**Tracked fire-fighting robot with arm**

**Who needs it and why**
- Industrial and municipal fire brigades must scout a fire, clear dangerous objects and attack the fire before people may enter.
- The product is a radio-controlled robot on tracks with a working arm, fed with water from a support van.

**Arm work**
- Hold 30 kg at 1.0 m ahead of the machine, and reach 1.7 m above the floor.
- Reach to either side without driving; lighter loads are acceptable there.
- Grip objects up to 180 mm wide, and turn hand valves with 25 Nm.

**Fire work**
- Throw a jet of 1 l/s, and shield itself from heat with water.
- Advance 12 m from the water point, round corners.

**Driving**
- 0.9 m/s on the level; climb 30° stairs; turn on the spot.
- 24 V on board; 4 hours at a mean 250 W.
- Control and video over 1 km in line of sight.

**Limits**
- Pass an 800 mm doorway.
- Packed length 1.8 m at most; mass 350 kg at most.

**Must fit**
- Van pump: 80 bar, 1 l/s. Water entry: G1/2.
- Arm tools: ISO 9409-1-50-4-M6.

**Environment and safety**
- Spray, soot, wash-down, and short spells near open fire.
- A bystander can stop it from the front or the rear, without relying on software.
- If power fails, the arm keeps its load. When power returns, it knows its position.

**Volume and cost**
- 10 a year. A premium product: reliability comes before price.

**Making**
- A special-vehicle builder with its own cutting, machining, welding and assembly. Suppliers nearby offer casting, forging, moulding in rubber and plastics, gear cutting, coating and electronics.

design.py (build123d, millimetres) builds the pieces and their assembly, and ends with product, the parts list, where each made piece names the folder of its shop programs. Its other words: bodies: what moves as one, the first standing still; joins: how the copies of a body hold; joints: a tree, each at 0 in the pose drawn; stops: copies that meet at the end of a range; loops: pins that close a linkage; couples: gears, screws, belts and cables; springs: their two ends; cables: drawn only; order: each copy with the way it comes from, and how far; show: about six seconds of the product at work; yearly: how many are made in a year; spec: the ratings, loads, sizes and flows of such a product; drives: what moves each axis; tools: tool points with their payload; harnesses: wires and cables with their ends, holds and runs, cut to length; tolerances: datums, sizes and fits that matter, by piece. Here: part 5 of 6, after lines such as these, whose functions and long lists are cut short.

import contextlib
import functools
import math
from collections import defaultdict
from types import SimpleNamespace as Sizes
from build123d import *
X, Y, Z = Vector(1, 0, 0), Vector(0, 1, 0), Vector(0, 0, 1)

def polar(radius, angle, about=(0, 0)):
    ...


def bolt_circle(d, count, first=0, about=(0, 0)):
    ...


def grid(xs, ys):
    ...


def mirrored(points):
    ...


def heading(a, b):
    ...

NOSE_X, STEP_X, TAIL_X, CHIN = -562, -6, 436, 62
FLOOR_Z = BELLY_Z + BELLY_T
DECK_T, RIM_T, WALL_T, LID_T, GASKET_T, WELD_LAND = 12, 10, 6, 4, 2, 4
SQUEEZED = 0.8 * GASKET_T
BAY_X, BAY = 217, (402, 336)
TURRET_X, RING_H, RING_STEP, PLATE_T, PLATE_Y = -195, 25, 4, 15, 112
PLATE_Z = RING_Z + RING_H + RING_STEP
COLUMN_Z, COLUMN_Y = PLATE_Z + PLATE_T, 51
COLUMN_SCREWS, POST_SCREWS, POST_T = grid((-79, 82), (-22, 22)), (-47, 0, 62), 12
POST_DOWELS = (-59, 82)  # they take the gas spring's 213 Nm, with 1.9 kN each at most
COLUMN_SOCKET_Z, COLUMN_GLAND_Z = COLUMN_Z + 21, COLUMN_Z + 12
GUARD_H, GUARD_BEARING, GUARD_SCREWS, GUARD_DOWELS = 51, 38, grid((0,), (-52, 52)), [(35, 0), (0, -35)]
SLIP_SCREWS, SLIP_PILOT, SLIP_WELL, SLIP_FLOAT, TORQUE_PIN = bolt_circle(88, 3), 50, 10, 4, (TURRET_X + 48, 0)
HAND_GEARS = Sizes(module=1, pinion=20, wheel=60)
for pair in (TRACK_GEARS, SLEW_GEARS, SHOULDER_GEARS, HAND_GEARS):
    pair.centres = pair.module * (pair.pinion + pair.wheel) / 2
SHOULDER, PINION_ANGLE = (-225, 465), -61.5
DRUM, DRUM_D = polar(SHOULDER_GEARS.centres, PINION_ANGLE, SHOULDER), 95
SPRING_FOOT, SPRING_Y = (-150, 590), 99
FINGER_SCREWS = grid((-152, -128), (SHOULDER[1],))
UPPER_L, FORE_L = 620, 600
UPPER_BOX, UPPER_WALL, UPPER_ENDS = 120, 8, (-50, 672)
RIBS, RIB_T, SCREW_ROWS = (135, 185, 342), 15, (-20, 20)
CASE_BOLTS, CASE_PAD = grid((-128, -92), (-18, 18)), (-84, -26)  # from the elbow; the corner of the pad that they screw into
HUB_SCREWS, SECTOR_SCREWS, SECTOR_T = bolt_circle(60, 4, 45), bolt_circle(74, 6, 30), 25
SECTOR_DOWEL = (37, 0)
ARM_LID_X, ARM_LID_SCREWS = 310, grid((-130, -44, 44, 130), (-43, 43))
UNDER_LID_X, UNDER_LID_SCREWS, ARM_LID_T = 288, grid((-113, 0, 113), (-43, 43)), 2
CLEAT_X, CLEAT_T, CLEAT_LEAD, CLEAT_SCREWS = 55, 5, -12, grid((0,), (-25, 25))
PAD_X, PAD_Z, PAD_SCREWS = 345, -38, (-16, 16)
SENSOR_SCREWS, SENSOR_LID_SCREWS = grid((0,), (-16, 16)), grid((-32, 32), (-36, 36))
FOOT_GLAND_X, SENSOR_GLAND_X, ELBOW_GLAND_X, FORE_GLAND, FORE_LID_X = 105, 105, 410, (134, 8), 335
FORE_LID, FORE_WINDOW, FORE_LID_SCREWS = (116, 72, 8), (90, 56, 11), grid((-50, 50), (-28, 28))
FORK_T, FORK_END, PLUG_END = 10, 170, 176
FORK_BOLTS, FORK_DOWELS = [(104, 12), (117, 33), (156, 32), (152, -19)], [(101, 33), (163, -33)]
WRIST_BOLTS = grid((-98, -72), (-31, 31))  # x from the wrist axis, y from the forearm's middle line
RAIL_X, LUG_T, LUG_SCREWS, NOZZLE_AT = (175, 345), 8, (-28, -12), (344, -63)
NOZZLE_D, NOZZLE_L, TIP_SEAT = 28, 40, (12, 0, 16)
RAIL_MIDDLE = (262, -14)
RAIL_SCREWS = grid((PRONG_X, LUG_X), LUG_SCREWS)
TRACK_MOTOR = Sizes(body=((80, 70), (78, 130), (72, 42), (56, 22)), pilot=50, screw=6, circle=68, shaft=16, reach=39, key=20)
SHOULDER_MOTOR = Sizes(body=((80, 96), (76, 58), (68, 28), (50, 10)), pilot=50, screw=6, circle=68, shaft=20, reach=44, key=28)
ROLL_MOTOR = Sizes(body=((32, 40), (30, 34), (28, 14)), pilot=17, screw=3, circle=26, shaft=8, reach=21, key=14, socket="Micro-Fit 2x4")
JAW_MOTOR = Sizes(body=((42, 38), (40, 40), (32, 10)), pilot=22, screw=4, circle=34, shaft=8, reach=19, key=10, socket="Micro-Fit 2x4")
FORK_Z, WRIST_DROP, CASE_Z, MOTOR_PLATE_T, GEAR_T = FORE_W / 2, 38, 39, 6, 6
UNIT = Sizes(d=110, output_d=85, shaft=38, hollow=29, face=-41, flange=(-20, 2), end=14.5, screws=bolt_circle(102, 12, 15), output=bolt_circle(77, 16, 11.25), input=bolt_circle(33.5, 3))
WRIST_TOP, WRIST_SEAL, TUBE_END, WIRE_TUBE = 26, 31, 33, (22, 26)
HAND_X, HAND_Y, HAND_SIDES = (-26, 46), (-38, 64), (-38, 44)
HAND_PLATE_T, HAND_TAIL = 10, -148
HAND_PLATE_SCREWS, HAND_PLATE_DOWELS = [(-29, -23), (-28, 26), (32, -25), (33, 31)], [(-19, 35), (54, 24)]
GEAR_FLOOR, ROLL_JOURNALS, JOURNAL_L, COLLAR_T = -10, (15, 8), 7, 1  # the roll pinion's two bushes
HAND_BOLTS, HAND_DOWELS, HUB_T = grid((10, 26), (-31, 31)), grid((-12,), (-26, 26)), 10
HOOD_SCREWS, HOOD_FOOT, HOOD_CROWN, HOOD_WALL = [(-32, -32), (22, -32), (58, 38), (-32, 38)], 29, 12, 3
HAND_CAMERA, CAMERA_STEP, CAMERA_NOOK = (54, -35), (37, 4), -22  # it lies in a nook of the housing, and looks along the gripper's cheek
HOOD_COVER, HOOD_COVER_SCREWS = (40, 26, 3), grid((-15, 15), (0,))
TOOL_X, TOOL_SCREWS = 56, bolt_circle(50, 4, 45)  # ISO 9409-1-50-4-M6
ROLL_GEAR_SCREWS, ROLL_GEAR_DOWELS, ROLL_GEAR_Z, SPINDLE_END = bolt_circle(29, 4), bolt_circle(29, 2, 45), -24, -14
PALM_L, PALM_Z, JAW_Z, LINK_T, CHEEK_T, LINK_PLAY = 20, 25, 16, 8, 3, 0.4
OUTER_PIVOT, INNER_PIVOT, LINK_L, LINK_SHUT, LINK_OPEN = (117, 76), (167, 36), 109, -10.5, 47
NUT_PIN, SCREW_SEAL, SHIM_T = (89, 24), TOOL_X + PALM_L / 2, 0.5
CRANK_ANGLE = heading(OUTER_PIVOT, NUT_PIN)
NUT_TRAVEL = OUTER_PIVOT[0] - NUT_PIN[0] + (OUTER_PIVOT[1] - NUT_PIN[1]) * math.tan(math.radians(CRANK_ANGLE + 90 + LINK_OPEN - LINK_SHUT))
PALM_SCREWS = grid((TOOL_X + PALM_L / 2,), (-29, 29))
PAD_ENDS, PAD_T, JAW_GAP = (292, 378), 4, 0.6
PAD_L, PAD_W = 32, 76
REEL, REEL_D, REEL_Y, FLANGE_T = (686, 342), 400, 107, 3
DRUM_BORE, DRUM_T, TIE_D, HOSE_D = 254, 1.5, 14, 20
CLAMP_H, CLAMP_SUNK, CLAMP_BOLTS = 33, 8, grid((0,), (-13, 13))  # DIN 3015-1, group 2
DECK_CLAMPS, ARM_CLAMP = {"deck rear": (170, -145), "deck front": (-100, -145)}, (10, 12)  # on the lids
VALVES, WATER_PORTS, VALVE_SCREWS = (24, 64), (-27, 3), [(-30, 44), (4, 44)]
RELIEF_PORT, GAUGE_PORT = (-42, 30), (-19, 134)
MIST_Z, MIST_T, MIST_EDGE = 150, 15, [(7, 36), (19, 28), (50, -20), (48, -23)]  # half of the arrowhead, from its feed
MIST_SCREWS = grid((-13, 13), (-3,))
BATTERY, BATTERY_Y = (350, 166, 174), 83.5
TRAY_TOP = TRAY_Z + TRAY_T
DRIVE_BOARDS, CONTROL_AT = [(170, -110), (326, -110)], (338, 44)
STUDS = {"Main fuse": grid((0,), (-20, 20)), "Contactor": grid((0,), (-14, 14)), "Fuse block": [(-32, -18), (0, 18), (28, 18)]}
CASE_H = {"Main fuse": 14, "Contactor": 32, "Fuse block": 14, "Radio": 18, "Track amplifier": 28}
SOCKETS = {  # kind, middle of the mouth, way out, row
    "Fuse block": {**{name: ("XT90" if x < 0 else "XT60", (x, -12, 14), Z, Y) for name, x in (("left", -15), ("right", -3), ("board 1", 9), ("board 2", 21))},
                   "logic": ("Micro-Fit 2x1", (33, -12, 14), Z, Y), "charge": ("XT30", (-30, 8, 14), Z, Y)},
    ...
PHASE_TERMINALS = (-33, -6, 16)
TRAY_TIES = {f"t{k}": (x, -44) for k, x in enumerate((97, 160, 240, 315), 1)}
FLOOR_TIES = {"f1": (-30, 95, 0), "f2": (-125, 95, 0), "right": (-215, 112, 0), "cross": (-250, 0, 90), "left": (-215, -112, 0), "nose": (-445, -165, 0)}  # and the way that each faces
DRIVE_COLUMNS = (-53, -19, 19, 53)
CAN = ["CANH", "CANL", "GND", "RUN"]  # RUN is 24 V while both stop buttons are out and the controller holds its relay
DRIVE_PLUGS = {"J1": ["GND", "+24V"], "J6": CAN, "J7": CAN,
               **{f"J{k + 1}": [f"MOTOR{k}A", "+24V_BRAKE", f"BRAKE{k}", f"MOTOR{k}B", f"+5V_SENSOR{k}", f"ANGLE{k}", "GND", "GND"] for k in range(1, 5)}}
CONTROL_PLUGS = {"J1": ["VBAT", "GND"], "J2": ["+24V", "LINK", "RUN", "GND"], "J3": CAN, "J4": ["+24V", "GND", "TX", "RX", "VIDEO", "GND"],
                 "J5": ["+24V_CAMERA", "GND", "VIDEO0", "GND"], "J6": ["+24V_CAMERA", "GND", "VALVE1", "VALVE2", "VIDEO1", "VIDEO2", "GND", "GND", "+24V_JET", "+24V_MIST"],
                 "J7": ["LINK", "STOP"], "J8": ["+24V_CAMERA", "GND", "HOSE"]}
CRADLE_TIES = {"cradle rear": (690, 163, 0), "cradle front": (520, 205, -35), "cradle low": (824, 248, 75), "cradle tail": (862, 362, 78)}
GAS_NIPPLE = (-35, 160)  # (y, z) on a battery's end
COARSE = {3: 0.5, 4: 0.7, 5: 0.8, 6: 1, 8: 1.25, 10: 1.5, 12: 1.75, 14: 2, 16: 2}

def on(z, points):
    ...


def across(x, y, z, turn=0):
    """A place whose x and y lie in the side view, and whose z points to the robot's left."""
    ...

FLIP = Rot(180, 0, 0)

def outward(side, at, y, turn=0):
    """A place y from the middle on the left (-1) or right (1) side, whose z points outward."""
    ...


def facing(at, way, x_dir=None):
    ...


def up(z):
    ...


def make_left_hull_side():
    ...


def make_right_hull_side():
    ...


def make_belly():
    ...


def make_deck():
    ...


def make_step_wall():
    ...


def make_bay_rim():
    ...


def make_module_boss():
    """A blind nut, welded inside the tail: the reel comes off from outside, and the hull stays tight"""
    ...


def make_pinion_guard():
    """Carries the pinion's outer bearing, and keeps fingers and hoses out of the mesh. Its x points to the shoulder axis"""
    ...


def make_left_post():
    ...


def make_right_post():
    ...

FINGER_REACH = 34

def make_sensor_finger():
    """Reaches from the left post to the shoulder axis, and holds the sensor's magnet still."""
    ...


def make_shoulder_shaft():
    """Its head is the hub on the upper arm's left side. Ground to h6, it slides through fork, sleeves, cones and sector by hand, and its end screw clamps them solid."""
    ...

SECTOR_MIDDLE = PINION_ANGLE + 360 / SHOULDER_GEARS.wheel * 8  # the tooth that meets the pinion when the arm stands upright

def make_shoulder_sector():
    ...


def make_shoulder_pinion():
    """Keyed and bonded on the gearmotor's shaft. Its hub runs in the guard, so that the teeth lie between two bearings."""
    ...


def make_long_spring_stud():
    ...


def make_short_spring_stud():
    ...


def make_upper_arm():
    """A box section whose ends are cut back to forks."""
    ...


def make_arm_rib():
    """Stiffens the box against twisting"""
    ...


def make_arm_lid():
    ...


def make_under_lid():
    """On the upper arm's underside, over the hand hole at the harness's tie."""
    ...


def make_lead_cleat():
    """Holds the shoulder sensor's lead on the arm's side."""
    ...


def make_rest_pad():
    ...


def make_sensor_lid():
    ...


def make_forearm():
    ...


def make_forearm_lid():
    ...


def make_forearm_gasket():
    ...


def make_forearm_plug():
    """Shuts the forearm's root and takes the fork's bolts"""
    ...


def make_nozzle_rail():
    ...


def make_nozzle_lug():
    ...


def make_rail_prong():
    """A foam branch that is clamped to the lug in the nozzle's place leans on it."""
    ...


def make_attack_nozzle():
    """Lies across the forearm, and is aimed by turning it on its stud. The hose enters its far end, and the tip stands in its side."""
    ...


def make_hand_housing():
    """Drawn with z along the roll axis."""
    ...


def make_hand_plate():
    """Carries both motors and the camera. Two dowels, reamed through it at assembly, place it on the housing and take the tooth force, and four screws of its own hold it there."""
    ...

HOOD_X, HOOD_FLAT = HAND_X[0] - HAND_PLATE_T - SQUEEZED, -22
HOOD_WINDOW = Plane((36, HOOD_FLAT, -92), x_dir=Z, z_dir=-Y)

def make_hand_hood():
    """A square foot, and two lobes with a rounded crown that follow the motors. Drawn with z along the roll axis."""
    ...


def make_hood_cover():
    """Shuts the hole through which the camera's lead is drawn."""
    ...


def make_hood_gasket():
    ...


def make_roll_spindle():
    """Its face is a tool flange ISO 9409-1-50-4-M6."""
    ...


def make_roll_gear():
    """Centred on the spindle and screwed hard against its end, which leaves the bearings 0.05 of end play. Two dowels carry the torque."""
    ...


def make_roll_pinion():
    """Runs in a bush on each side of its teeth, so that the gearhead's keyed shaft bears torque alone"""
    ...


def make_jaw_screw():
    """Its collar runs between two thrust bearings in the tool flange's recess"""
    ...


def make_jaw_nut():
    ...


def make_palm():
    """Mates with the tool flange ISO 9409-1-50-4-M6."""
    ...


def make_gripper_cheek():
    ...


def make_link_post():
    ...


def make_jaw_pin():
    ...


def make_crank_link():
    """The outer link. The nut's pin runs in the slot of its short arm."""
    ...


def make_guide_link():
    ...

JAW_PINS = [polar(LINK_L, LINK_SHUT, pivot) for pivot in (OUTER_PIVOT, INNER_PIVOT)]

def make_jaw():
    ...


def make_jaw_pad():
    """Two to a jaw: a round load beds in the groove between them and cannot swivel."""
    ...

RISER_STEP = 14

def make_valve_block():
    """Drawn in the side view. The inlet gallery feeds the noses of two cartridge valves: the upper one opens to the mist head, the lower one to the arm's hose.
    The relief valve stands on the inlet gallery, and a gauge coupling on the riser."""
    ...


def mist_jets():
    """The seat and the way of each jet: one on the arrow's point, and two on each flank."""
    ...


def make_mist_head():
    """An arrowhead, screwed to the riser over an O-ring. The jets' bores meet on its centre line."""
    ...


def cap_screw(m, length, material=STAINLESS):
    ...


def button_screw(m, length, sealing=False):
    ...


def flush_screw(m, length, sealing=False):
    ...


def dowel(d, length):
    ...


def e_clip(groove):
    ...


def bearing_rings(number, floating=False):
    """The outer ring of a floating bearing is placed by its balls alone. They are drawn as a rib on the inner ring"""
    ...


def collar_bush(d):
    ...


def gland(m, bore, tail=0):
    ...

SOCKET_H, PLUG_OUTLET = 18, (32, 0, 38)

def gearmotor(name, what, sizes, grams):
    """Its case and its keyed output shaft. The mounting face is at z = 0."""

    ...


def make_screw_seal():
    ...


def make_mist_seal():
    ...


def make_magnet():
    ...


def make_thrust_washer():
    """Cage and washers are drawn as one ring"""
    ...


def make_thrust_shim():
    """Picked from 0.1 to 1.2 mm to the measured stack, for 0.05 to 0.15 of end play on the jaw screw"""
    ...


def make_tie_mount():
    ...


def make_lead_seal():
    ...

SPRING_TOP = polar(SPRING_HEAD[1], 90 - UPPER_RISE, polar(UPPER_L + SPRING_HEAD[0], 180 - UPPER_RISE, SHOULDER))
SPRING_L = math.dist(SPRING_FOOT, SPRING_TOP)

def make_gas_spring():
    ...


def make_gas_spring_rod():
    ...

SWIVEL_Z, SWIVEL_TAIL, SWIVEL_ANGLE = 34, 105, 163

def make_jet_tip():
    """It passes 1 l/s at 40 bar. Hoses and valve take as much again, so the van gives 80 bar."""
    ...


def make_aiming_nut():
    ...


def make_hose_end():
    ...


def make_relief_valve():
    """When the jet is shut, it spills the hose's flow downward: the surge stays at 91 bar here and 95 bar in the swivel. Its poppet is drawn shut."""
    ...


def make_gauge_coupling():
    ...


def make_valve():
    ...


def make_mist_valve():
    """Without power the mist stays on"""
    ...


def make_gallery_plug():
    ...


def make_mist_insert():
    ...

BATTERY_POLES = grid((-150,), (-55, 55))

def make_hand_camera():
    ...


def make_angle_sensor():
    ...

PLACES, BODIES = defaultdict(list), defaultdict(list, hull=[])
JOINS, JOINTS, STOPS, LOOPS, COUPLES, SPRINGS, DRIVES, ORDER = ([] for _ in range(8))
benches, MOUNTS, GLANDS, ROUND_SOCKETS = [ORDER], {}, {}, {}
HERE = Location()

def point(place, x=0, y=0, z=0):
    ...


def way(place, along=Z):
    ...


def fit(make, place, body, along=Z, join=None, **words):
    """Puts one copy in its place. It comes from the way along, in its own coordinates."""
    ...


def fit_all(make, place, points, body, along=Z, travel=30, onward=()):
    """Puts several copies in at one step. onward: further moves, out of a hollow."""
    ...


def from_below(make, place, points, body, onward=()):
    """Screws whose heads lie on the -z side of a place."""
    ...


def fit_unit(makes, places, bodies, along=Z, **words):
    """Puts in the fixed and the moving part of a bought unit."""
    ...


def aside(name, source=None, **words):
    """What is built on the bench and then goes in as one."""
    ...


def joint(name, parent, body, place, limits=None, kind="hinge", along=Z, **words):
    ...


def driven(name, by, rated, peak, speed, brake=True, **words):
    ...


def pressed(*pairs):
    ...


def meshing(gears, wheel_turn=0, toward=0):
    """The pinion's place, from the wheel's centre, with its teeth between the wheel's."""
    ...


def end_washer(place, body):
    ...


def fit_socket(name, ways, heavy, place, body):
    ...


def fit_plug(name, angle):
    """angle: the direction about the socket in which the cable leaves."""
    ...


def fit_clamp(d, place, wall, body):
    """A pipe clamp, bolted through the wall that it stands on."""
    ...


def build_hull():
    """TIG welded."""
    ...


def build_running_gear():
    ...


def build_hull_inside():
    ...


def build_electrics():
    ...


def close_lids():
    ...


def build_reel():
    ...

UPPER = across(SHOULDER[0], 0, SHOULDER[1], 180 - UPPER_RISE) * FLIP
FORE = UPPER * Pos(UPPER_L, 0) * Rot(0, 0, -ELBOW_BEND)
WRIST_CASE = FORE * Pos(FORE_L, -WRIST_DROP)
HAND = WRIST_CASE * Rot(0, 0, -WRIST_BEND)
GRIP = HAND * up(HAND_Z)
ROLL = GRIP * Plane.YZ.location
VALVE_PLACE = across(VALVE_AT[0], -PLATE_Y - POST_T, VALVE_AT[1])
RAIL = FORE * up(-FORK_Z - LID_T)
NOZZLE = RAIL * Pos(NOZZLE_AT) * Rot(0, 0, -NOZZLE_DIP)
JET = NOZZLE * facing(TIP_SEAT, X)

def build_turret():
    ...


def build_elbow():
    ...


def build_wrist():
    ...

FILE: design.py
def build_upper_arm():
    body, half = "upper arm", UPPER_BOX / 2
    with aside("upper arm", way(UPPER, X)):
        fit(make_upper_arm, UPPER, body)
        for x in reversed(RIBS):
            fit(make_arm_rib, UPPER * Plane.YZ.offset(x).location, body, -Z)
            for side in (HERE, FLIP):
                fit_all(button_screw(6, 16), UPPER * side * up(half), grid((x,), SCREW_ROWS), body)
        fit(dowel(6, 20), UPPER * Pos(*SECTOR_DOWEL, half - UPPER_WALL), body, join=("press", "Upper arm-1"))
        GLANDS["foot"] = fit(gland(20, 9.5), UPPER * facing((FOOT_GLAND_X, -half, 0), -Y), body)
        GLANDS["upper"] = fit(gland(16, 8.5), UPPER * Pos(ELBOW_GLAND_X, -25, half), body)
        GLANDS["sensor"] = fit(make_lead_seal, UPPER * FLIP * Pos(SENSOR_GLAND_X, 0, half - UPPER_WALL), body)
        MOUNTS["arm"] = fit(make_tie_mount, UPPER * facing((218, UPPER_WALL - half, 20), Y, X), body, join=("glue", "Upper arm-1"))
    fit(make_shoulder_shaft, UPPER, body, -Z)
    hub = UPPER * FLIP * up(half + 6)
    fit_all(flush_screw(5, 14), hub, HUB_SCREWS, body)
    fit(make_shoulder_sector, across(SHOULDER[0], half + SECTOR_T, SHOULDER[1], SECTOR_MIDDLE), body, -Z)
    fit_all(cap_screw(8, 25), UPPER * up(half + SECTOR_T - 8), SECTOR_SCREWS, body)
    end_washer(UPPER * up(half + SECTOR_T), body)
    guard = outward(1, DRUM, COLUMN_Y, PINION_ANGLE + 180)
    with aside("shoulder pinion", way(guard)):
        small = fit(make_shoulder_pinion, PLACES["Shoulder motor shaft"][0] * up(half - COLUMN_Y + 8), "shoulder pinion", join=("glue", "Shoulder motor shaft-1"))
        pressed((fit_unit(bearing_rings("6907", floating=True), guard * up(GUARD_BEARING), ("shoulder pinion", "turret"))[0], small))
    fit(make_pinion_guard, guard, "turret")
    fit_all(cap_screw(8, 70), guard * up(GUARD_H), GUARD_SCREWS, "turret")
    fit(make_angle_sensor, hub, body)
    fit_all(button_screw(3, 8), hub * up(3), SENSOR_SCREWS, body)


def build_forearm():
    half, fork = UPPER_BOX / 2, FORK_Z + FORK_T
    with aside("elbow", way(UPPER, X)):
        build_elbow()
    for side in (HERE, FLIP):
        fit_all(button_screw(8, 20), UPPER * side * Pos(UPPER_L, 0, half), CASE_BOLTS, "upper arm")
    cheek = UPPER * FLIP * Pos(UPPER_L, 0, half)
    fit(make_angle_sensor, cheek * up(3) * FLIP, "upper arm", -Z)  # its nose reaches through the wall, to 1 mm from the magnet
    fit_all(button_screw(3, 8), cheek * up(3), SENSOR_SCREWS, "upper arm")
    fit(make_sensor_lid, cheek, "upper arm")
    fit_all(button_screw(4, 20), cheek * up(14), SENSOR_LID_SCREWS, "upper arm")

    with aside("forearm", way(FORE, X)):
        fit(make_forearm, FORE, "forearm")
        fit(make_forearm_plug, FORE, "forearm", -X)
    fit_all(flush_screw(8, 30), FORE * up(fork), FORK_BOLTS, "forearm")
    from_below(flush_screw(8, 30), FORE * up(-fork), FORK_BOLTS, "forearm")
    pressed(*[(pin, "Forearm plug-1") for pin in fit_all(dowel(8, 30), FORE * up(-fork), FORK_DOWELS, "forearm", -Z, 35)])
    GLANDS["elbow sensor"] = fit(gland(16, 3), FORE * Pos(*FORE_GLAND, -fork) * FLIP, "forearm")
    MOUNTS["forearm"] = fit(make_tie_mount, FORE * Pos(445, -20, FORK_Z), "forearm", join=("glue", "Forearm-1"))
    with aside("wrist", way(FORE, X), travel=200):
        build_wrist()
    for side in (HERE, FLIP):
        fit_all(button_screw(6, 12), FORE * side * Pos(FORE_L, 0, FORK_Z), WRIST_BOLTS, "forearm")
    fit_socket("forearm", 26, 6, FORE * Pos(*FORE_GLAND, fork), "forearm")
    fit_plug("upper arm", 0)
    fit_plug("forearm", 215)
    cleat = UPPER * FLIP * Pos(CLEAT_X, 0, half) * Rot(0, 0, 180)
    MOUNTS["cleat"] = fit(make_lead_cleat, cleat, "upper arm", travel=20)
    fit_all(button_screw(5, 12), cleat * up(CLEAT_T), CLEAT_SCREWS, "upper arm")
    lid_place = FORE * Pos(FORE_LID_X, 0, FORK_Z + SQUEEZED)
    fit(make_forearm_gasket, lid_place * up(-SQUEEZED), "forearm")
    fit(make_forearm_lid, lid_place, "forearm")
    fit_all(button_screw(4, 10, sealing=True), lid_place * up(LID_T), FORE_LID_SCREWS, "forearm")
    fit_socket("hand", 17, 4, lid_place * up(LID_T), "forearm")
    fit_plug("hand", -10)

    fit(make_nozzle_rail, RAIL, "forearm", -Z)
    from_below(button_screw(4, 8), RAIL, [RAIL_MIDDLE], "forearm")
    with aside("nozzle", way(FORE, -Z)):
        fit(make_attack_nozzle, NOZZLE, "forearm")
        fit(make_jet_tip, JET, "forearm")
        MOUNTS["nozzle"] = fit(make_hose_end, NOZZLE * up(NOZZLE_L), "forearm")
        fit(make_nozzle_lug, RAIL * up(-LUG_T), "forearm", -Z)
        fit(make_aiming_nut, NOZZLE * up(-LUG_T) * FLIP, "forearm")
    fit(make_rail_prong, RAIL * up(-LUG_T), "forearm", -Z)
    from_below(button_screw(4, 16), RAIL * up(-LUG_T), RAIL_SCREWS, "forearm")


def build_gripper():
    fit(make_palm, ROLL * up(TOOL_X), "gripper")
    fit_all(cap_screw(6, 20), ROLL * up(TOOL_X + PALM_L - 8), TOOL_SCREWS, "gripper")
    with aside("jaw nut", way(ROLL)):
        nut = fit(make_jaw_nut, GRIP * Pos(NUT_PIN[0], 0), "jaw nut")
        pressed(*[(pin, nut) for pin in fit_all(dowel(8, 45), GRIP * up(-22.5), mirrored([NUT_PIN]), "jaw nut")])
    joint("jaws", "gripper", "jaw nut", GRIP * Pos(NUT_PIN[0], 0), (0, NUT_TRAVEL), "slide", X)
    COUPLES.append({"follows": "jaw screw", "drive": "jaws", "ratio": -360 / COARSE[14], "between": ["Jaw screw-1", nut]})
    for half, name in ((GRIP, "outer"), (GRIP * FLIP, "inner")):
        crank, guide, jaw = (f"{name} {piece}" for piece in ("crank link", "guide link", "jaw"))
        with aside(jaw, way(half, Y)):
            finger = fit(make_jaw, half, jaw)
            for x in (PAD_ENDS[0], PAD_ENDS[1] - PAD_L):
                fit(make_jaw_pad, half * facing((x, JAW_GAP / 2 + PAD_T, 0), -Y, X), jaw, join=("glue", finger))
        fit_all(make_link_post, half, (OUTER_PIVOT, INNER_PIVOT), "gripper")
        for make, pivot, body in ((make_crank_link, OUTER_PIVOT, crank), (make_guide_link, INNER_PIVOT, guide)):
            place = half * Pos(pivot) * Rot(0, 0, LINK_SHUT)
            fit(make, place * up(JAW_Z + LINK_PLAY), body)
            fit(make, place * up(-JAW_Z - LINK_PLAY - LINK_T), body, -Z)
            joint(body, "gripper", body, place)
        fit_all(make_jaw_pin, half, JAW_PINS, jaw, -Z)
        fit_all(e_clip(8), half * up(JAW_Z + LINK_PLAY + LINK_T + 0.12), JAW_PINS, jaw, -X)
        joint(jaw, crank, jaw, half * Pos(JAW_PINS[0]))
        LOOPS.append({"between": [guide, jaw], "at": point(half, *JAW_PINS[1]), "axis": way(half)})
        LOOPS.append({"between": [crank, "jaw nut"], "type": "slot", "at": point(half, *NUT_PIN), "axis": way(half), "along": way(half, Vector(polar(1, CRANK_ANGLE)))})
    for half in (GRIP, GRIP * FLIP):
        fit(make_gripper_cheek, half * up(PALM_Z), "gripper")
        fit_all(button_screw(6, 12), half * up(PALM_Z + CHEEK_T), mirrored([OUTER_PIVOT, INNER_PIVOT]) + PALM_SCREWS, "gripper")


def build_hand():
    rear = ROLL * up(HAND_X[0] - HAND_PLATE_T)
    offset, phase = meshing(HAND_GEARS)
    GLANDS["wrist"] = fit(gland(16, 6.5), HAND * up(TUBE_END), "hand")
    with aside("hand", way(HAND, -Z)):
        housing = fit(make_hand_housing, ROLL, "hand")
        for z, along in ((HAND_X[1] - 12, Z), (GEAR_FLOOR, -Z)):
            pressed(*zip(fit_unit(bearing_rings("6908"), ROLL * up(z), ("gripper", "hand"), along), ("Roll spindle-1", housing)))
        fit(collar_bush(ROLL_JOURNALS[1]), ROLL * offset * up(GEAR_FLOOR) * FLIP, "hand", join=("press", housing))
        pressed(*[(pin, housing) for pin in fit_all(dowel(5, 16), ROLL * up(HAND_X[0] - 8), HAND_PLATE_DOWELS, "hand", -Z)])
        spindle = fit(make_roll_spindle, ROLL, "gripper")
        large = fit(make_roll_gear, ROLL * up(ROLL_GEAR_Z), "gripper", -Z)
        pressed(*[(pin, spindle) for pin in fit_all(dowel(5, 16), ROLL * up(SPINDLE_END - 8), ROLL_GEAR_DOWELS, "gripper", -Z)])
        from_below(flush_screw(4, 20), ROLL * up(ROLL_GEAR_Z), ROLL_GEAR_SCREWS, "gripper")
        small = fit(make_roll_pinion, ROLL * offset * phase, "roll pinion", -Z)
        with aside("hand motors", way(ROLL, -Z)):
            plate = fit(make_hand_plate, rear, "hand")
            unit = gearmotor("Roll", "planetary gear motor 24 V 30 W, 200:1, 11 Nm, with holding brake and geared multiturn absolute encoder for 4 turns", ROLL_MOTOR, 420)
            roll = fit_unit(unit, [rear * offset, rear * offset * phase], ("hand", "roll pinion"), -Z)
            fit_all(flush_screw(3, 16), rear * offset * up(HAND_PLATE_T), bolt_circle(ROLL_MOTOR.circle, 4, 45), "hand")
            unit = gearmotor("Jaw", "planetary gear motor 24 V 60 W, 19:1, 3 Nm, 5 Nm peak, with geared multiturn absolute encoder for 32 turns", JAW_MOTOR, 620)
            jaws = fit_unit(unit, rear, ("hand", "jaw screw"), -Z)
            fit_all(flush_screw(4, 16), rear * up(HAND_PLATE_T), bolt_circle(JAW_MOTOR.circle, 4, 45), "hand")
            fit(collar_bush(ROLL_JOURNALS[0]), rear * offset * up(HAND_PLATE_T), "hand", join=("press", plate))
            fit(make_hand_camera, rear * Pos(*HAND_CAMERA, HAND_PLATE_T), "hand")
        from_below(flush_screw(4, 20), rear, HAND_PLATE_SCREWS, "hand")
        fit(dowel(6, 14), ROLL * Pos(25, 0, TOOL_X - 8), "gripper", join=("press", spindle))
        fit(make_thrust_shim, ROLL * up(TOOL_X - 12 - SHIM_T), "gripper")
        fit(make_thrust_washer, ROLL * up(TOOL_X - 12), "gripper")
        fit(make_jaw_screw, ROLL, "jaw screw")
        fit(make_thrust_washer, ROLL * up(TOOL_X - 3.97), "gripper")
        fit(make_screw_seal, ROLL * up(SCREW_SEAL), "jaw screw")
        build_gripper()
    from_below(cap_screw(5, 50), GRIP * up(HAND_SIDES[0] + 41), HAND_BOLTS, "hand")
    fit(make_hood_gasket, rear * up(-GASKET_T), "hand", -Z)
    fit(make_hand_hood, ROLL, "hand", -Z)
    from_below(cap_screw(4, 50), ROLL * up(HOOD_X - HOOD_FOOT), HOOD_SCREWS, "hand")
    fit(make_hood_cover, ROLL * HOOD_WINDOW.location, "hand")
    fit_all(button_screw(3, 6), ROLL * HOOD_WINDOW.location * up(2), HOOD_COVER_SCREWS, "hand")
    joint("wrist roll", "hand", "gripper", ROLL * up(TOOL_X), (-180, 180))
    joint("roll pinion", "hand", "roll pinion", ROLL * offset)
    joint("jaw screw", "gripper", "jaw screw", ROLL * up(TOOL_X))
    COUPLES.append({"follows": "roll pinion", "drive": "wrist roll", "ratio": -HAND_GEARS.wheel / HAND_GEARS.pinion, "between": [small, large]})
    driven("wrist roll", roll, 30, 45, 30)  # 11 Nm x 3 x 0.95
    driven("jaws", jaws, 2000, 3400, 5, **{"with": "wrist roll"})


def build_posts():
    """The posts, with the mist head and the gas springs that balance the arm."""
    for side, make in ((1, make_right_post), (-1, make_left_post)):
        foot = outward(side, SPRING_FOOT, PLATE_Y) * FLIP
        line = across(SPRING_FOOT[0], side * SPRING_Y, SPRING_FOOT[1], heading(SPRING_FOOT, SPRING_TOP))
        tube, rod = (f"{make.piece.split()[0].lower()} {piece}" for piece in ("gas spring", "gas spring rod"))
        fit(make_long_spring_stud, outward(side, SPRING_TOP, UPPER_BOX / 2 - UPPER_WALL), "upper arm")
        edge = outward(side, (TURRET_X, PLATE_Z + PLATE_T / 2), PLATE_Y)
        pressed(*[(pin, "Turret plate-1") for pin in fit_all(dowel(6, 20), edge * up(-10), grid(POST_DOWELS, (0,)), "turret")])
        with aside(make.piece.lower(), path=[[0, side * 55.5, 0], [0, 0, 10], [0, side * 40, 0], [0, 0, 500]]):
            fit(make, across(0, side * (PLATE_Y + POST_T / 2) + POST_T / 2, 0), "turret")
            if side < 0:
                build_mist_head()
            fit(make_short_spring_stud, foot, "turret")
            fit_unit((make_gas_spring, make_gas_spring_rod), [line * Pos(SPRING_L, 0), line], (tube, rod), Z * side)
            fit(e_clip(8), foot * up(PLATE_Y - SPRING_Y + 5.22) * Rot(0, 0, 180), "turret", -X)
        fit_all(cap_screw(6, 25), edge * up(POST_T), grid(POST_SCREWS, (0,)), "turret")
        fit(e_clip(8), outward(side, SPRING_TOP, SPRING_Y + 5.22), "upper arm", -X)
        joint(rod, "turret", rod, line)
        joint(tube, rod, tube, line, None, "slide", X)
        LOOPS.append({"between": [tube, "upper arm"], "at": point(line, SPRING_L), "axis": way(line)})
    lid_place = UPPER * facing((ARM_LID_X, UPPER_BOX / 2, 0), Y, X)
    with aside("arm lid", way(lid_place)):
        fit(make_arm_lid, lid_place, "upper arm")
        MOUNTS["hose"] = fit_clamp(14, lid_place * Pos(*ARM_CLAMP, ARM_LID_T), ARM_LID_T, "upper arm")
    fit_all(button_screw(4, 8), lid_place * up(ARM_LID_T), ARM_LID_SCREWS, "upper arm")
    under = UPPER * facing((UNDER_LID_X, -UPPER_BOX / 2, 0), -Y, X)
    fit(make_under_lid, under, "upper arm")
    fit_all(button_screw(4, 8), under * up(ARM_LID_T), UNDER_LID_SCREWS, "upper arm")
    pad = under * Pos(PAD_X - UNDER_LID_X, PAD_Z, ARM_LID_T)
    fit(make_rest_pad, pad, "upper arm")
    fit_all(flush_screw(4, 20), pad * up(10), grid(PAD_SCREWS, (0,)), "upper arm")


def build_mist_head():
    with aside("mist head", [0, -1, 0]):
        fit(make_valve_block, VALVE_PLACE, "turret")
        for make, y in zip((make_valve, make_mist_valve), VALVES):
            fit(make, VALVE_PLACE * facing((28, y, 31), X, -Z), "turret")
        for name, x in zip(("inlet", "outlet"), WATER_PORTS):
            MOUNTS[name] = fit(make_hose_end, VALVE_PLACE * facing((x, 0, 31), -Y), "turret")
        fit(make_relief_valve, VALVE_PLACE * facing((*RELIEF_PORT, 31), -X, -Y), "turret")
        fit(make_gauge_coupling, VALVE_PLACE * facing((*GAUGE_PORT, 31), -X), "turret")
        fit(make_gallery_plug, VALVE_PLACE * facing((0, MIST_Z + 22, 31), Y), "turret")
        head = VALVE_PLACE * Pos(0, MIST_Z, RISER_STEP) * Rot(0, 180, 0)
        with aside("nozzle ring", way(head)):
            fit(make_mist_head, head, "turret")
            fit(make_mist_seal, head * up(0.75), "turret", -Z)
            for mouth, out in mist_jets():
                fit(make_mist_insert, head * facing(mouth, out, Z), "turret")
        fit_all(flush_screw(5, 25), head * up(MIST_T), MIST_SCREWS, "turret")
    from_below(flush_screw(6, 20), VALVE_PLACE * up(-POST_T), VALVE_SCREWS, "turret")
    root = Pos(SHOULDER[0], -PLATE_Y, SHOULDER[1])
    finger = fit(make_sensor_finger, root, "turret", Y)
    fit(make_magnet, root * facing((0, FINGER_REACH - 3, 0), Y), "turret", join=("glue", finger))
    fit_all(cap_screw(6, 25), across(0, -PLATE_Y - POST_T, 0), FINGER_SCREWS, "turret")
    MOUNTS["post"] = fit(make_tie_mount, facing((TURRET_X + 84, -PLATE_Y, 430), Y, Z), "turret", join=("glue", "Left post-1"))


build_hull()
build_running_gear()
build_hull_inside()
build_turret()
build_reel()
build_electrics()
build_upper_arm()
build_forearm()
build_hand()
build_posts()
close_lids()


# ---------------------------------------------------------------- wiring
HARNESSES, BAY_FITTED = [], "Aerial nut-1"


def end(copy, place, at, out, by="lead", row=None, **words):
    return {"on": copy, "by": by, "at": point(place, *at), "out": way(place, Vector(out).normalized()), **({"row": way(place, row)} if row else {}), **words}


def leads(copy, place, at, out):
    """The wires that a unit comes with."""
    return end(copy, place, at, out, pitch=0.1)


def soldered(copy, place, at, out, pitch=1.3):
    """The wires are spliced to the unit's short leads under glue-lined shrink sleeve; they are drawn up to its case"""
    return end(copy, place, at, out, "solder", pitch=pitch)


def ring(copy, at, out, row=Z):
    return end(copy, HERE, at, out, "ring M6", row)


def socket(copy, place, name, **words):
    kind, at, out, row = SOCKETS[copy.rsplit("-", 1)[0]][name]
    return end(copy, place, at, out, kind, row, keyed="labels and lengths", **words)


def plug(board, reference):
    return {"board": board, "ref": reference, "keyed": "labels and lengths"}


def place_of(copy):
    name, number = copy.rsplit("-", 1)
    return PLACES[name][int(number) - 1]


def tied(mount, d):
    return {"tie": mount, "at": point(place_of(mount), z=5.2 + d / 2), "along": way(place_of(mount), X)}


def through(copy):
    """A gland grips the bundle."""
    return {"by": copy, "at": point(place_of(copy), z=6), "along": way(place_of(copy))}


def led(place, *points):
    return [point(place, *p) for p in points]


def harness(name, after, ends, holds, runs, wires):
    HARNESSES.append({"name": name, **({"after": after} if after else {}), "ends": ends, "holds": holds, "runs": runs,
                      "wires": [w for w in wires if isinstance(w, list)], "cables": [w for w in wires if isinstance(w, dict)]})


def sleeved(*via, cover="sleeve"):
    return {"via": list(via), "cover": cover}


def wire(net, start, finish, size, colour, amps):
    """size: in mm2, or by name."""
    return [net, start, finish, f"{size} {colour}" if isinstance(size, str) else f"{size:g} mm2 {colour} PTFE", amps]


def coax(net, start, finish, pins, kind="mini coax 75 ohm"):
    """A video or angle signal: core and screen."""
    (first, a), (second, b) = start(pins[0]).split("."), finish(pins[0]).split(".")
    return {"kind": kind, "d": 1.8, "from": first, "to": second,
            "cores": [[net, a, b, "white", 0.02], ["GND", start(pins[1]).split(".")[1], finish(pins[1]).split(".")[1], "grey", 0.02]]}


# An axis: its board and plug, its motor wires' size, their current, and whether it has a brake. Each motor wire bears its 10 A fuse.
AXES = {"left lever": (1, "J2", 1, 7, False), "right lever": (1, "J3", 1, 7, False), "turret": (1, "J4", 0.75, 5.4, True), "shoulder": (1, "J5", 1, 7.5, True),
        "elbow": (2, "J2", 0.75, 5.4, True), "wrist": (2, "J3", 0.75, 3.3, True), "roll": (2, "J4", 0.75, 1.7, True), "jaws": (2, "J5", 0.75, 3, False)}
ARM_AXES = list(AXES)[3:]
TURRET_CIRCUITS = {1: ("red", 0.35), 2: ("black", 0.35), 3: ("green", 0.6), 4: ("violet", 0.6), 9: ("brown", 0.6), 10: ("brown", 0.6)}
VIDEO_PINS = ((5, 7), (6, 8))
MOTOR_PINS, SENSOR_PINS = (1, 2, 3, 4), (5, 6, 7)
# What the arm's three round plugs feed, from the hand inward: its axis, and its pins on the board. All three number their contacts alike.
ARM_LOADS = {"roll": ("roll", MOTOR_PINS + SENSOR_PINS), "jaws": ("jaws", (1, 4, *SENSOR_PINS)), "hand camera": (None, (1, 2, *VIDEO_PINS[1])),
             "wrist": ("wrist", MOTOR_PINS + SENSOR_PINS), "elbow angle": ("elbow", SENSOR_PINS),
             "elbow": ("elbow", MOTOR_PINS), "shoulder angle": ("shoulder", SENSOR_PINS), "driving camera": (None, (1, 2, *VIDEO_PINS[0]))}
CONTACTS = [(load, pin) for load, (_, pins) in ARM_LOADS.items() for pin in pins]
POWER_CUPS = bolt_circle(18, 12)[:8]
SIGNAL_CUPS = [(0, 0), *bolt_circle(4.8, 6), *bolt_circle(9.6, 12), *[polar(r, a) for r in (7.2, 9.6) for a in range(245, 326, 20)]]


def axis_wires(axis, start, finish, pins=range(1, 8)):
    """The wires of an axis. start and finish give each end's pin from the pin of the board's plug."""
    _, reference, size, amps, brake = AXES[axis]
    kinds, nets = {1: (size, "red", amps), 2: (0.34, "brown", 0.4), 3: (0.34, "blue", 0.4), 4: (size, "black", amps), 5: (0.14, "orange", 0.02)}, DRIVE_PLUGS[reference]
    return ([wire(nets[pin - 1], start(pin), finish(pin), *kind) for pin, kind in kinds.items() if pin in pins and (brake or pin not in (2, 3))]
            + ([coax(nets[5], start, finish, (6, 7), "1x0.14 screened robot cable")] if 6 in pins else []))

def turret_wires(start, finish, pins=range(1, 11)):
    nets = CONTROL_PLUGS["J6"]
    return ([wire(nets[pin - 1], start(pin), finish(pin), 0.34 if amps > 0.5 else 0.25, colour, amps) for pin, (colour, amps) in TURRET_CIRCUITS.items() if pin in pins]
            + [coax(nets[pair[0] - 1], start, finish, pair) for pair in VIDEO_PINS if pair[0] in pins])


def pin_of(name, pins=None, first=0):
    return lambda pin: f"{name}.{pins.index(pin) + 1 if pins else first + pin}"


def ring_way(axis=None):
    """The slip ring has seven ways for each axis of the arm, and then those of the valves and cameras."""
    return pin_of("slip", first=7 * (ARM_AXES.index(axis) if axis else len(ARM_AXES)))


def straight(nets, start, finish, size, amps, colours=("red", "black", "white", "green", "yellow", "grey")):
    return [wire(net, f"{start}.{pin}", f"{finish}.{pin}", size, colour, amps) for pin, (net, colour) in enumerate(zip(nets, colours), 1)]


def can_wires(start, finish):
    return straight(CAN, start, finish, 0.25, 0.05, ("yellow", "green", "grey", "orange"))


def camera_wires(start, finish):
    return straight(CONTROL_PLUGS["J5"][:2], start, finish, 0.25, 0.13) + [coax("VIDEO0", pin_of(start), pin_of(finish), (3, 4))]


def stop_terminals(copy, out):
    return end(copy, place_of(copy), out * 9.5 + Z * -17, out, "ferrule", Z.cross(out), pitch=5)


def wire_supply():
    poles = [(BAY_X + x, side * BATTERY_Y + y, FLOOR_Z + BATTERY[2] + 12) for side in (-1, 1) for x, y in BATTERY_POLES]
    stud = lambda name, k, over=0: point(PLACES[name][0], *STUDS[name][k], CASE_H[name] + over)
    isolator = [point(PLACES["Isolator"][0], x, 0, -22) for x in (-11, 11)]
    links = [("Series link", ring("Battery-1", poles[1], Y), ring("Battery-2", poles[2], -Y), 35, []),
             ("Battery plus", ring("Battery-2", poles[3], (3, -4, 0)), ring("Main fuse-1", stud("Main fuse", 1), (-1, 3, 0)), 62, []),
             ("Fused plus", ring("Main fuse-1", stud("Main fuse", 0), (-4, 3, 0)), ring("Isolator-1", isolator[0], -Y, X), 115, [[45, 72, 310]]),
             ("Keyed plus", ring("Isolator-1", isolator[1], Z, X), ring("Contactor-1", stud("Contactor", 1), -X), 130, [[60, 146, 340]]),
             ("Logic feed", ring("Contactor-1", stud("Contactor", 1, 1.5), X), ring("Fuse block-1", stud("Fuse block", 2), Y), 115, [[210, 128, 318]]),
             ("Drive feed", ring("Contactor-1", stud("Contactor", 0), X), ring("Fuse block-1", stud("Fuse block", 1), Y), 68, [[189, 107, 318]]),
             ("Battery minus", ring("Battery-1", poles[0], Y), ring("Fuse block-1", stud("Fuse block", 0), (-4, -3, 0)), 200, [[72, -85, 318], [92, -40, 332]])]
    for name, first, second, length, points in links:
        harness(name, BAY_FITTED, {"a": first, "b": second}, {}, [["a", length, *points, "b"]], [wire(name, "a.1", "b.1", "16 mm2 silicone", "black" if "minus" in name else "red", 90)])
    block = PLACES["Fuse block"][0]
    for k, course in ((1, [240, [186, -20, 346], [168, -75, 346], [130, -120, 350]]), (2, [210, [236, -10, 346], [248, -80, 348]])):
        harness(f"Drive board {k} supply", BAY_FITTED, {"fuse": socket("Fuse block-1", block, f"board {k}"), "board": plug(f"Drive board-{k}", "J1")}, {},
                [sleeved("fuse", *course, "board", cover="twisted")], straight(DRIVE_PLUGS["J1"], "fuse", "board", 2.5, 16, ("black", "red")))
    harness("Charging", BAY_FITTED, {"fuse": socket("Fuse block-1", block, "charge"), "socket": leads("Charging socket-1", PLACES["Charging socket"][0], (0, 0, -18), -Z)}, {},
            [sleeved("fuse", 182, [152, 64, 346], [75, 88, 342], "socket", cover="twisted")], straight(DRIVE_PLUGS["J1"], "fuse", "socket", 1, 8, ("black", "red")))
    harness("Logic supply", BAY_FITTED, {"fuse": socket("Fuse block-1", block, "logic"), "board": plug("Control board-1", "J1")}, {},
            [["fuse", 90, [262, 52, 342], "board"]], straight(CONTROL_PLUGS["J1"], "fuse", "board", 0.5, 2.5))


def wire_signals():
    control, radio = functools.partial(plug, "Control board-1"), PLACES["Radio"][0]
    harness("Stop loop", BAY_FITTED, {"board": control("J2"), "socket": leads("Stop socket-1", PLACES["Stop socket"][0], (0, 0, -8), -Z), "coil": leads("Contactor-1", PLACES["Contactor"][0], (24, 14, 8), X)}, {},
            [["board", 178, [335, 92, 346], [370, 125, 342], [402, 158, 330], "socket"], ["board", 240, [335, 92, 346], [290, 98, 312], [232, 102, 302], "coil"]],
            [wire(net, f"board.{pin}", to, 0.25, colour, 0.9 if pin < 3 else 0.2)
             for pin, (net, to, colour) in enumerate(zip(CONTROL_PLUGS["J2"], ("socket.1", "socket.2", "coil.1", "coil.2"), ("red", "orange", "orange", "blue")), 1)])
    harness("Radio", BAY_FITTED, {"board": control("J4"), "radio": socket("Radio-1", radio, "data")}, {}, [["board", 90, [318, 104, 344], "radio"]],
            straight(CONTROL_PLUGS["J4"][:4], "board", "radio", 0.25, 0.35) + [coax("VIDEO", pin_of("board"), pin_of("radio"), (5, 6))])
    harness("Aerial", BAY_FITTED, {"radio": socket("Radio-1", radio, "aerial"), "aerial": leads("Aerial-1", PLACES["Aerial"][0], (0, 0, -14), -Z)},
            {"tape": {"by": "tape", "on": "Tray-1", "at": [409, -10, TRAY_TOP + 1.5], "along": [0, 1, 0]}},
            [["radio", 205, [385, 135, 304], [402, 100, 308], "tape", 180, [406, -70, 316], [394, -130, 324], "aerial"]], [{"kind": "coax RG316", "d": 2.5, "from": "radio", "to": "aerial"}])
    inner_leads = lambda copy: leads(copy, place_of(copy), (0, 0, -8), -Z)
    harness("Camera socket", BAY_FITTED, {"board": control("J5"), "socket": inner_leads("Camera socket-1")}, {}, [["board", 125, [392, 75, 346], [396, 118, 330], "socket"]], camera_wires("board", "socket"))
    harness("Cradle", "@reel module", {"plug": socket("Camera socket-1", PLACES["Camera socket"][0], "plug", fitted_in_place=True), "camera": inner_leads("Camera-1"),
                                       "stop plug": socket("Stop socket-1", PLACES["Stop socket"][0], "plug", fitted_in_place=True),
                                       "stop": leads("Tail stop button-1", PLACES["Tail stop button"][0], (0, 0, -22), -Z)},
            {name: tied(MOUNTS[name], d) for name, d in zip(CRADLE_TIES, (4, 4, 3, 3))},
            [sleeved("plug", 150, [500, 142, 300], [488, 136, 245], "cradle front", 180, [600, 132, 168], "cradle rear", 97, "camera"),
             sleeved("stop plug", 142, [509, 160, 303], [502, 142, 245], "cradle front"),
             sleeved("cradle rear", 170, [750, 131, 182], [790, 131, 206], "cradle low", 122, "cradle tail", 77, "stop")],
            camera_wires("plug", "camera") + straight(CONTROL_PLUGS["J2"][:2], "stop plug", "stop", 0.34, 0.9, ("brown", "blue")))
    harness("Hose sensor", BAY_FITTED, {"board": control("J8"), "sensor": inner_leads("Hose sensor-1")}, {}, [["board", 100, [396, 0, 336], "sensor"]],
            straight(CONTROL_PLUGS["J8"], "board", "sensor", 0.25, 0.03, ("brown", "blue", "black")))
    harness("CAN to board 2", BAY_FITTED, {"a": control("J3"), "b": plug("Drive board-2", "J6")}, {}, [sleeved("a", 205, [370, -25, 350], [362, -75, 352], [376, -130, 342], "b", cover="twisted")], can_wires("a", "b"))
    harness("CAN to board 1", BAY_FITTED, {"a": plug("Drive board-2", "J7"), "b": plug("Drive board-1", "J6")}, {}, [sleeved("a", 75, [248, -152, 340], "b", cover="twisted")], can_wires("a", "b"))


def wire_hull():
    ends = {axis: plug(f"Drive board-{board}", reference) for axis, (board, reference, *_) in AXES.items()}
    ends.update(slip=leads("Slip ring stator-1", PLACES["Slip ring stator"][0], (0, 35, 16), Y), slew=leads("Slew motor-1", PLACES["Slew motor"][0], (0, 42, 30), Y),
                control=plug("Control board-1", "J6"), can=plug("Drive board-1", "J7"), loop=plug("Control board-1", "J7"), button=stop_terminals("Stop button-1", X))
    holds = {name: tied(MOUNTS[name], d) for name, d in zip([*TRAY_TIES, *FLOOR_TIES], (17, 15.5, 9.5, 5.5, 17, 16.5, 9, 9, 9, 2))}
    runs = [["t4", 76, "t3", 81, "t2", 64, "t1"], sleeved("t1", 335, [45, -44, 304], [20, -30, 262], [20, 55, 160], "f1", 96, "f2", cover="braid"),
            ["f2", 110, [-180, 78, 128], "slip"], ["f1", 100, [-74, 80, 142], "slew"], ["f2", 95, "right"], ["f2", 195, [-215, 76, 146], [-246, 40, 134], "cross", 175, [-240, -50, 124], [-185, -80, 124], "left"],
            ["control", 118, [292, -12, 338], "t3"], ["can", 160, [130, -132, 334], [134, -75, 330], "t1"], ["loop", 150, [276, -6, 334], "t3"],
            sleeved("left", 265, [-246, -140, 124], [-275, -168, 122], "nose", 240, [-485, -160, 150], [-440, -140, 195], [-440, -130, 228], "button", cover="twisted")]
    wires = turret_wires(pin_of("control"), ring_way()) + axis_wires("turret", pin_of("turret"), pin_of("slew")) + can_wires("can", "right can") + can_wires("right can", "left can")
    wires += straight(CONTROL_PLUGS["J7"], "loop", "button", 0.25, 0.9, ("orange", "violet"))
    for k, axis in enumerate(AXES):
        x = DRIVE_BOARDS[k // 4][0] + DRIVE_COLUMNS[k % 4]
        runs.append([axis, 105 if k % 2 else 80, [x, -58, 338], f"t{k // 2 + 1}"])
        wires += axis_wires(axis, pin_of(axis), ring_way(axis)) if axis in ARM_AXES else []
    for k, (hand, side) in enumerate((("right", 1), ("left", -1)), 1):
        amplifier = f"Track amplifier-{3 - k}"
        ends.update({f"{hand} fuse": socket("Fuse block-1", PLACES["Fuse block"][0], hand), f"{hand} power": socket(amplifier, place_of(amplifier), "power"),
                     f"{hand} can": socket(amplifier, place_of(amplifier), "can"), f"{hand} actuator": soldered(f"Actuator-{k}", PLACES["Actuator"][k - 1], (0, -27, 0), -Y, 2)})
        holds[f"{hand} gland"] = through(GLANDS[hand])
        runs += [[f"{hand} fuse", 140, [ends[f"{hand} fuse"]["at"][0], 15, 338], [196, -28, 316], "t2"], [hand, 115, [-252, side * 112 + 12, 160], [-268, side * 112 + 20, 176], f"{hand} power"],
                 [hand, 105, [-252, side * 112 - 12, 156], [-268, side * 112 - 20, 168], f"{hand} can"],
                 sleeved(hand, 160, [-250, side * 140, 146], [-300, side * 152, 160], f"{hand} gland", 75, [-304, side * 228, 170], f"{hand} actuator")]
        wires += straight(DRIVE_PLUGS["J1"], f"{hand} fuse", f"{hand} power", "AWG8 PTFE", 35, ("black", "red")) + axis_wires(f"{hand} lever", pin_of(f"{hand} lever"), pin_of(f"{hand} actuator"))
    harness("Hull", BAY_FITTED, ends, holds, runs, wires)

    tail = -sum(length for _, length in TRACK_MOTOR.body)
    feedback = (("BRAKE+", "brown", 0.5), ("BRAKE-", "blue", 0.5), ("+5V", "orange", 0.05), ("GND", "grey", 0.05), ("A", "white", 0.01), ("B", "green", 0.01),
                ("HALL1", "yellow", 0.01), ("HALL2", "violet", 0.01), ("HALL3", "pink", 0.01))
    for k, course in ((1, [180, [-490, -116, 170], [-420, -114, 134]]), (2, [115, [-400, 116, 180], [-398, 118, 140]])):
        motor, amplifier = f"Track motor-{k}", f"Track amplifier-{k}"
        harness(f"Track motor {k}", "Track amplifier-2",
                {"motor": leads(motor, place_of(motor), (0, 0, tail), -Z), "phases": end(amplifier, place_of(amplifier), PHASE_TERMINALS, -X, "ferrule", Y, pitch=10),
                 "feedback": socket(amplifier, place_of(amplifier), "feedback")},
                {"fork": {"at": point(place_of(amplifier), -88, *PHASE_TERMINALS[1:]), "along": [1, 0, 0]}}, [sleeved("motor", *course, "fork"), ["fork", 52, "phases"], ["fork", 60, "feedback"]],
                straight("UVW", "motor", "phases", 10, 52) + [wire(net, f"motor.{pin + 3}", f"feedback.{pin}", 0.25, colour, amps) for pin, (net, colour, amps) in enumerate(feedback, 1)])


def rotor_leads(x):
    return leads("Slip ring rotor-1", HERE, (TURRET_X + x, 0, PLATE_Z - SLIP_WELL), Z)


def wire_turret():
    inline = lambda side, mate: {"by": "Deutsch 4", "body": "turret", "at": [TURRET_X + 107, -16, 364], "out": [0, side, 0], "row": [0, 0, 1], "mates": mate, "fitted_in_place": True}
    harness("Shoulder motor", GLANDS["drum"],
            {"plug": inline(-1, "Turret.motor"), "motor": leads("Shoulder motor-1", place_of(GLANDS["drum"]), (0, 0, SHOULDER_MOTOR.body[1][0] / 2 + 1.2 - DRUM_D / 2), Z)},
            {"gland": through(GLANDS["drum"])}, [sleeved("plug", 105, [-76, -64, 362], [-58, -78, 356], [-70, -91, 351], "gland", 14.3, "motor")],
            axis_wires("shoulder", pin_of("plug"), pin_of("motor"), MOTOR_PINS))
    ends = {"slip": rotor_leads(10), "motor": inline(1, "Shoulder motor.plug"),
            **{f"valve {k}": socket(copy, place_of(copy), "coil", after="@arm lid", fitted_in_place=True) for k, copy in enumerate(("Valve-1", "Mist valve-1"), 1)}}
    holds = {"gland": through(GLANDS["column"]), "fork": {"at": [TURRET_X + 120, 0, COLUMN_GLAND_Z], "along": [1, 0, 0]}, "column": tied(MOUNTS["column"], 3.5), "post": tied(MOUNTS["post"], 3.5)}
    harness("Turret", GLANDS["drum"], ends, holds,
            [sleeved("slip", 115, [-168, 0, 298.5], [-142, 0, 299], "gland", 19.05, "fork", 90, [-58, -2, 316], [-72, -4, 330], "column", 135, [-98, -70, 352], [-104, -80, 385], "post"),
             sleeved("fork", 120, [-56, 16, 310], [-78, 38, 345], "motor"),
             sleeved("post", 180, [-60, -118, 490], [-18, -128, 520], "valve 1"), sleeved("post", 220, [-60, -112, 490], [-12, -122, 555], "valve 2")],
            axis_wires("shoulder", ring_way("shoulder"), pin_of("motor"), MOTOR_PINS)
            + [w for k in (1, 2) for w in turret_wires(ring_way(), pin_of(f"valve {k}", (k + 8, k + 2)), (k + 8, k + 2))])


def round_plug(name):
    pair = ROUND_SOCKETS[name]
    return end(pair.socket, place_of(pair.plug), PLUG_OUTLET, X, f"M23 {pair.ways}", drawn=pair.plug, amps=13, mm2=1.5, fitted_in_place=True)


def solder_cups(name):
    pair, power, signal = ROUND_SOCKETS[name], iter(POWER_CUPS), iter(SIGNAL_CUPS)
    cups = [next(power if ARM_LOADS[load][0] and pin in (1, 4) else signal) for load, pin in CONTACTS[:pair.ways]]
    return end(pair.socket, pair.place, (0, 0, -4), -Z, "solder", pins={str(k): point(pair.place, *p, -4) for k, p in enumerate(cups, 1)})


def arm_harness(name, after, last, ends, holds, runs):
    """Carries the arm's circuits up to the last one named, from its plug or the slip ring to their loads or the next socket."""
    wires = []
    for load in list(ARM_LOADS)[:list(ARM_LOADS).index(last) + 1]:
        axis, pins = ARM_LOADS[load]
        contact = lambda housing: lambda pin: f"{housing}.{CONTACTS.index((load, pin)) + 1}"
        start, finish = ring_way(axis) if "slip" in ends else contact("plug"), pin_of(load, pins) if load in ends else contact("socket")
        wires += axis_wires(axis, start, finish, pins) if axis else turret_wires(start, finish, pins)
    harness(name, after, ends, holds, runs, wires)


def wire_arm():
    half, white = UPPER_BOX / 2, functools.partial(sleeved, cover="white sleeve")
    motor = lambda name, **words: socket(f"{name} motor-1", PLACES[f"{name} motor"][0], "plug", **words)
    arm_harness("Arm feed", "Column-1", "driving camera", {"slip": rotor_leads(-6), "socket": solder_cups("upper arm")}, {},
                [["slip", 120, [TURRET_X - 16, 0, COLUMN_Z + 7], "socket"]])

    arm_harness("Upper arm", ROUND_SOCKETS["forearm"].plug, "driving camera",
                {"plug": round_plug("upper arm"), "socket": round_plug("forearm"), "elbow": motor("Elbow"),
                 "driving camera": socket("Driving camera-1", PLACES["Driving camera"][0], "plug", fitted_in_place=True), "shoulder angle": soldered("Angle sensor-1", UPPER, (12, 0, -half - 11), X)},
                {**{name: through(GLANDS[name]) for name in ("foot", "sensor", "upper")}, "arm": tied(MOUNTS["arm"], 9.5),
                 "cleat": {"by": MOUNTS["cleat"], "at": point(UPPER, CLEAT_X, CLEAT_LEAD, -half - 1.5), "along": way(UPPER, X)}},
                [sleeved("plug", 520, [-385, 62, 308], [-450, 50, 325], [-485, 10, 385], [-440, 0, 452], "foot", 155, *led(UPPER, (135, -20, 8), (185, -32, 20)), "arm"),
                 sleeved("plug", 165, [-352, 80, 320], [-326, 106, 338], "driving camera"), ["arm", 135, "elbow"],
                 white("arm", 290, *led(UPPER, (250, -40, 14), (268, -30, -10), (245, -22, -26), (185, -12, -14), (135, 0, -20)), "sensor", 63, point(UPPER, 94, -3, -70), "cleat", 47, point(UPPER, 33, -6, -68), "shoulder angle"),
                 sleeved("arm", 225, *led(UPPER, (290, -40, 26), (342, -33, 24), (385, -27, 28)), "upper", 370, *led(UPPER, (450, -50, 122), (610, -95, 115)), "socket")])

    arm_harness("Forearm", "@wrist", "elbow angle",
                {"plug": solder_cups("forearm"), "socket": solder_cups("hand"), "wrist": motor("Wrist"), "elbow angle": soldered("Angle sensor-2", UPPER, (UPPER_L + 6, 0, -half - 4.5), X)},
                {"elbow sensor": through(GLANDS["elbow sensor"]), "root": {"at": point(FORE, 192, FORE_GLAND[1]), "along": way(FORE, X)}, "split": {"at": point(FORE, 280), "along": way(FORE, X)},
                 "sealant": {"by": "glue", "on": "Sensor lid-1", "at": point(UPPER, UPPER_L + 36, 0, -half - 10), "along": way(UPPER, X)}},
                [["plug", 110, "root"], sleeved("root", 90, "split"), ["split", 125, "socket"], ["split", 95, "wrist"],
                 white("root", 95, "elbow sensor", 250, point(FORE, 105, 20, -90), point(FORE, 60, 70, -84), point(UPPER, UPPER_L + 62, 6, -68), "sealant", 31, "elbow angle")])

    arm_harness("Hand", "@hand", "hand camera",
                {"plug": round_plug("hand"), "roll": motor("Roll", fitted_in_place=True), "jaws": motor("Jaw", fitted_in_place=True),
                 "hand camera": leads("Hand camera-1", PLACES["Hand camera"][0], (0, 0, -8), -Z)},
                {"forearm": tied(MOUNTS["forearm"], 7), "gland": through(GLANDS["wrist"]), "hood": {"tie": "Jaw motor-1", "at": point(GRIP, -85, 0, 23.8), "along": way(GRIP, X)}},
                [sleeved("plug", 92, "forearm", 240, *led(WRIST_CASE, (-90, 10, 76), (-30, 2, 104)), "gland", 180, *led(WRIST_CASE, (0, 0, -36)), *led(HAND, (-18, 0, -56)), "hood"),
                 ["hood", 80, *led(GRIP, (-128, 0, 23), (-141, 0, 11)), "jaws"], ["hood", 98, *led(GRIP, (-124, 14, 21), (-141, 30, 9)), "roll"],
                 ["hood", 175, *led(GRIP, (-104, 18, 22), (-96, 46, 19), (-82, 58, 0), (-58, 56, -18), (-48, *HAND_CAMERA)), "hand camera"]])


def lay_hoses():
    hose = {"kind": "black rubber hose 14x8, wire-braided, 200 bar", "d": 14, "from": "a", "to": "b"}
    fitting = lambda copy, at, out: end(copy, place_of(copy), at, out, "fitting")
    clamped = lambda *names: {name: {"by": MOUNTS[name], "at": point(place_of(MOUNTS[name]), z=CLAMP_H / 2), "along": way(place_of(MOUNTS[name]), X)} for name in names}
    harness("Deck hose", None, {"a": fitting("Swivel-1", (*polar(SWIVEL_TAIL, SWIVEL_ANGLE), SWIVEL_Z), (*polar(1, SWIVEL_ANGLE), 0)), "b": fitting(MOUNTS["inlet"], (0, 0, 42), Z)}, clamped(*DECK_CLAMPS),
            [["a", 205, "deck rear", 272, "deck front", 1030, [40, -140, 386], [-40, -80, 400], [0, 35, 420], [95, -45, 470], [30, -180, 510], [-70, -250, 460], [-130, -200, 415], "b"]], [hose])
    harness("Arm hose", None, {"a": fitting(MOUNTS["outlet"], (0, 0, 42), Z), "b": fitting(MOUNTS["nozzle"], (0, 0, 42), Z)}, clamped("hose"),
            [["a", 900, [-75, -160, 415], [0, -120, 490], [-20, -20, 590], [-130, 20, 710], "hose", 1260, *led(UPPER, (430, 60, 62), (510, -10, 74), (600, -85, 20)),
              *led(FORE, (60, -55, -85), (150, 45, -115), (245, 150, -20), (272, 70, 110), (305, -45, 125)), "b"]], [hose])
    for k in (1, 2):
        harness(f"Battery gas {k}", "Battery-2", {"a": fitting(f"Battery-{k}", (-BATTERY[0] / 2 - 4, *GAS_NIPPLE), -X), "b": fitting(f"Gas vent-{k}", (0, 0, -WALL_T - 4), -Z)}, {},
                [["a", 34, "b"]], [{"kind": "PVC hose 8x5", "d": 8, "from": "a", "to": "b"}])


wire_supply()
wire_signals()
wire_hull()
wire_turret()
wire_arm()
lay_hoses()

# The supply hose leaves the reel between its guide bars, and lies under the hull. It goes on to the van, and is drawn as a cord up to the nose
HOSES = [{"d": HOSE_D, "finish": "black rubber", "through": [["hull", at, along] for at, along in (
    ([REEL[0] + 45, -60, REEL[1] + 172], [1, 0, -0.26]), ([900, -60, 437], [0.85, 0, -0.53]), ([946, -60, 411], [0.45, 0, -0.9]), ([955, -60, 290], [-0.1, 0, -1]),
    ([700, -60, HOSE_D / 2], [-1, 0, 0]), ([NOSE_X, -60, HOSE_D / 2], [-1, 0, 0]))]}]


def placed(points, d):
    """Dowel holes that are reamed on the mill, and checked for position."""
    return {"general": "ISO 2768-mK", "features": [{"at": list(p), "d": d, "position": 0.02} for p in points]}


# Dowel holes that a reamer reaches from outside are reamed through their pieces at assembly; the blind pairs are held to position.
TOLERANCES = {
    "together": [["Hand plate", "Hand housing"], ["Roll gear", "Roll spindle"], ["Left fork plate", "Forearm"], ["Left fork plate", "Forearm plug"], ["Forearm", "Forearm plug"], ["Pinion guard", "Column"]],
    "Wrist hub": placed(on(UNIT.face - HUB_T / 2, HAND_DOWELS), 6),
    "Hand housing": placed([(y, HAND_SIDES[1] - 4, x) for x, y in HAND_DOWELS], 6.03),
}

if __name__ == "__main__":
    assembly = Compound(children=[
        *[place * make_belly() for place in PLACES["Belly"]],  # Belly
        *[place * make_deck() for place in PLACES["Deck"]],  # Deck
        *[place * make_step_wall() for place in PLACES["Step wall"]],  # Step wall
        *[place * make_left_hull_side() for place in PLACES["Left hull side"]],  # Left hull side
        *[place * make_right_hull_side() for place in PLACES["Right hull side"]],  # Right hull side
        *[place * make_module_boss() for place in PLACES["Module boss"]],  # Module boss
        *[place * make_bay_rim() for place in PLACES["Bay rim"]],  # Bay rim
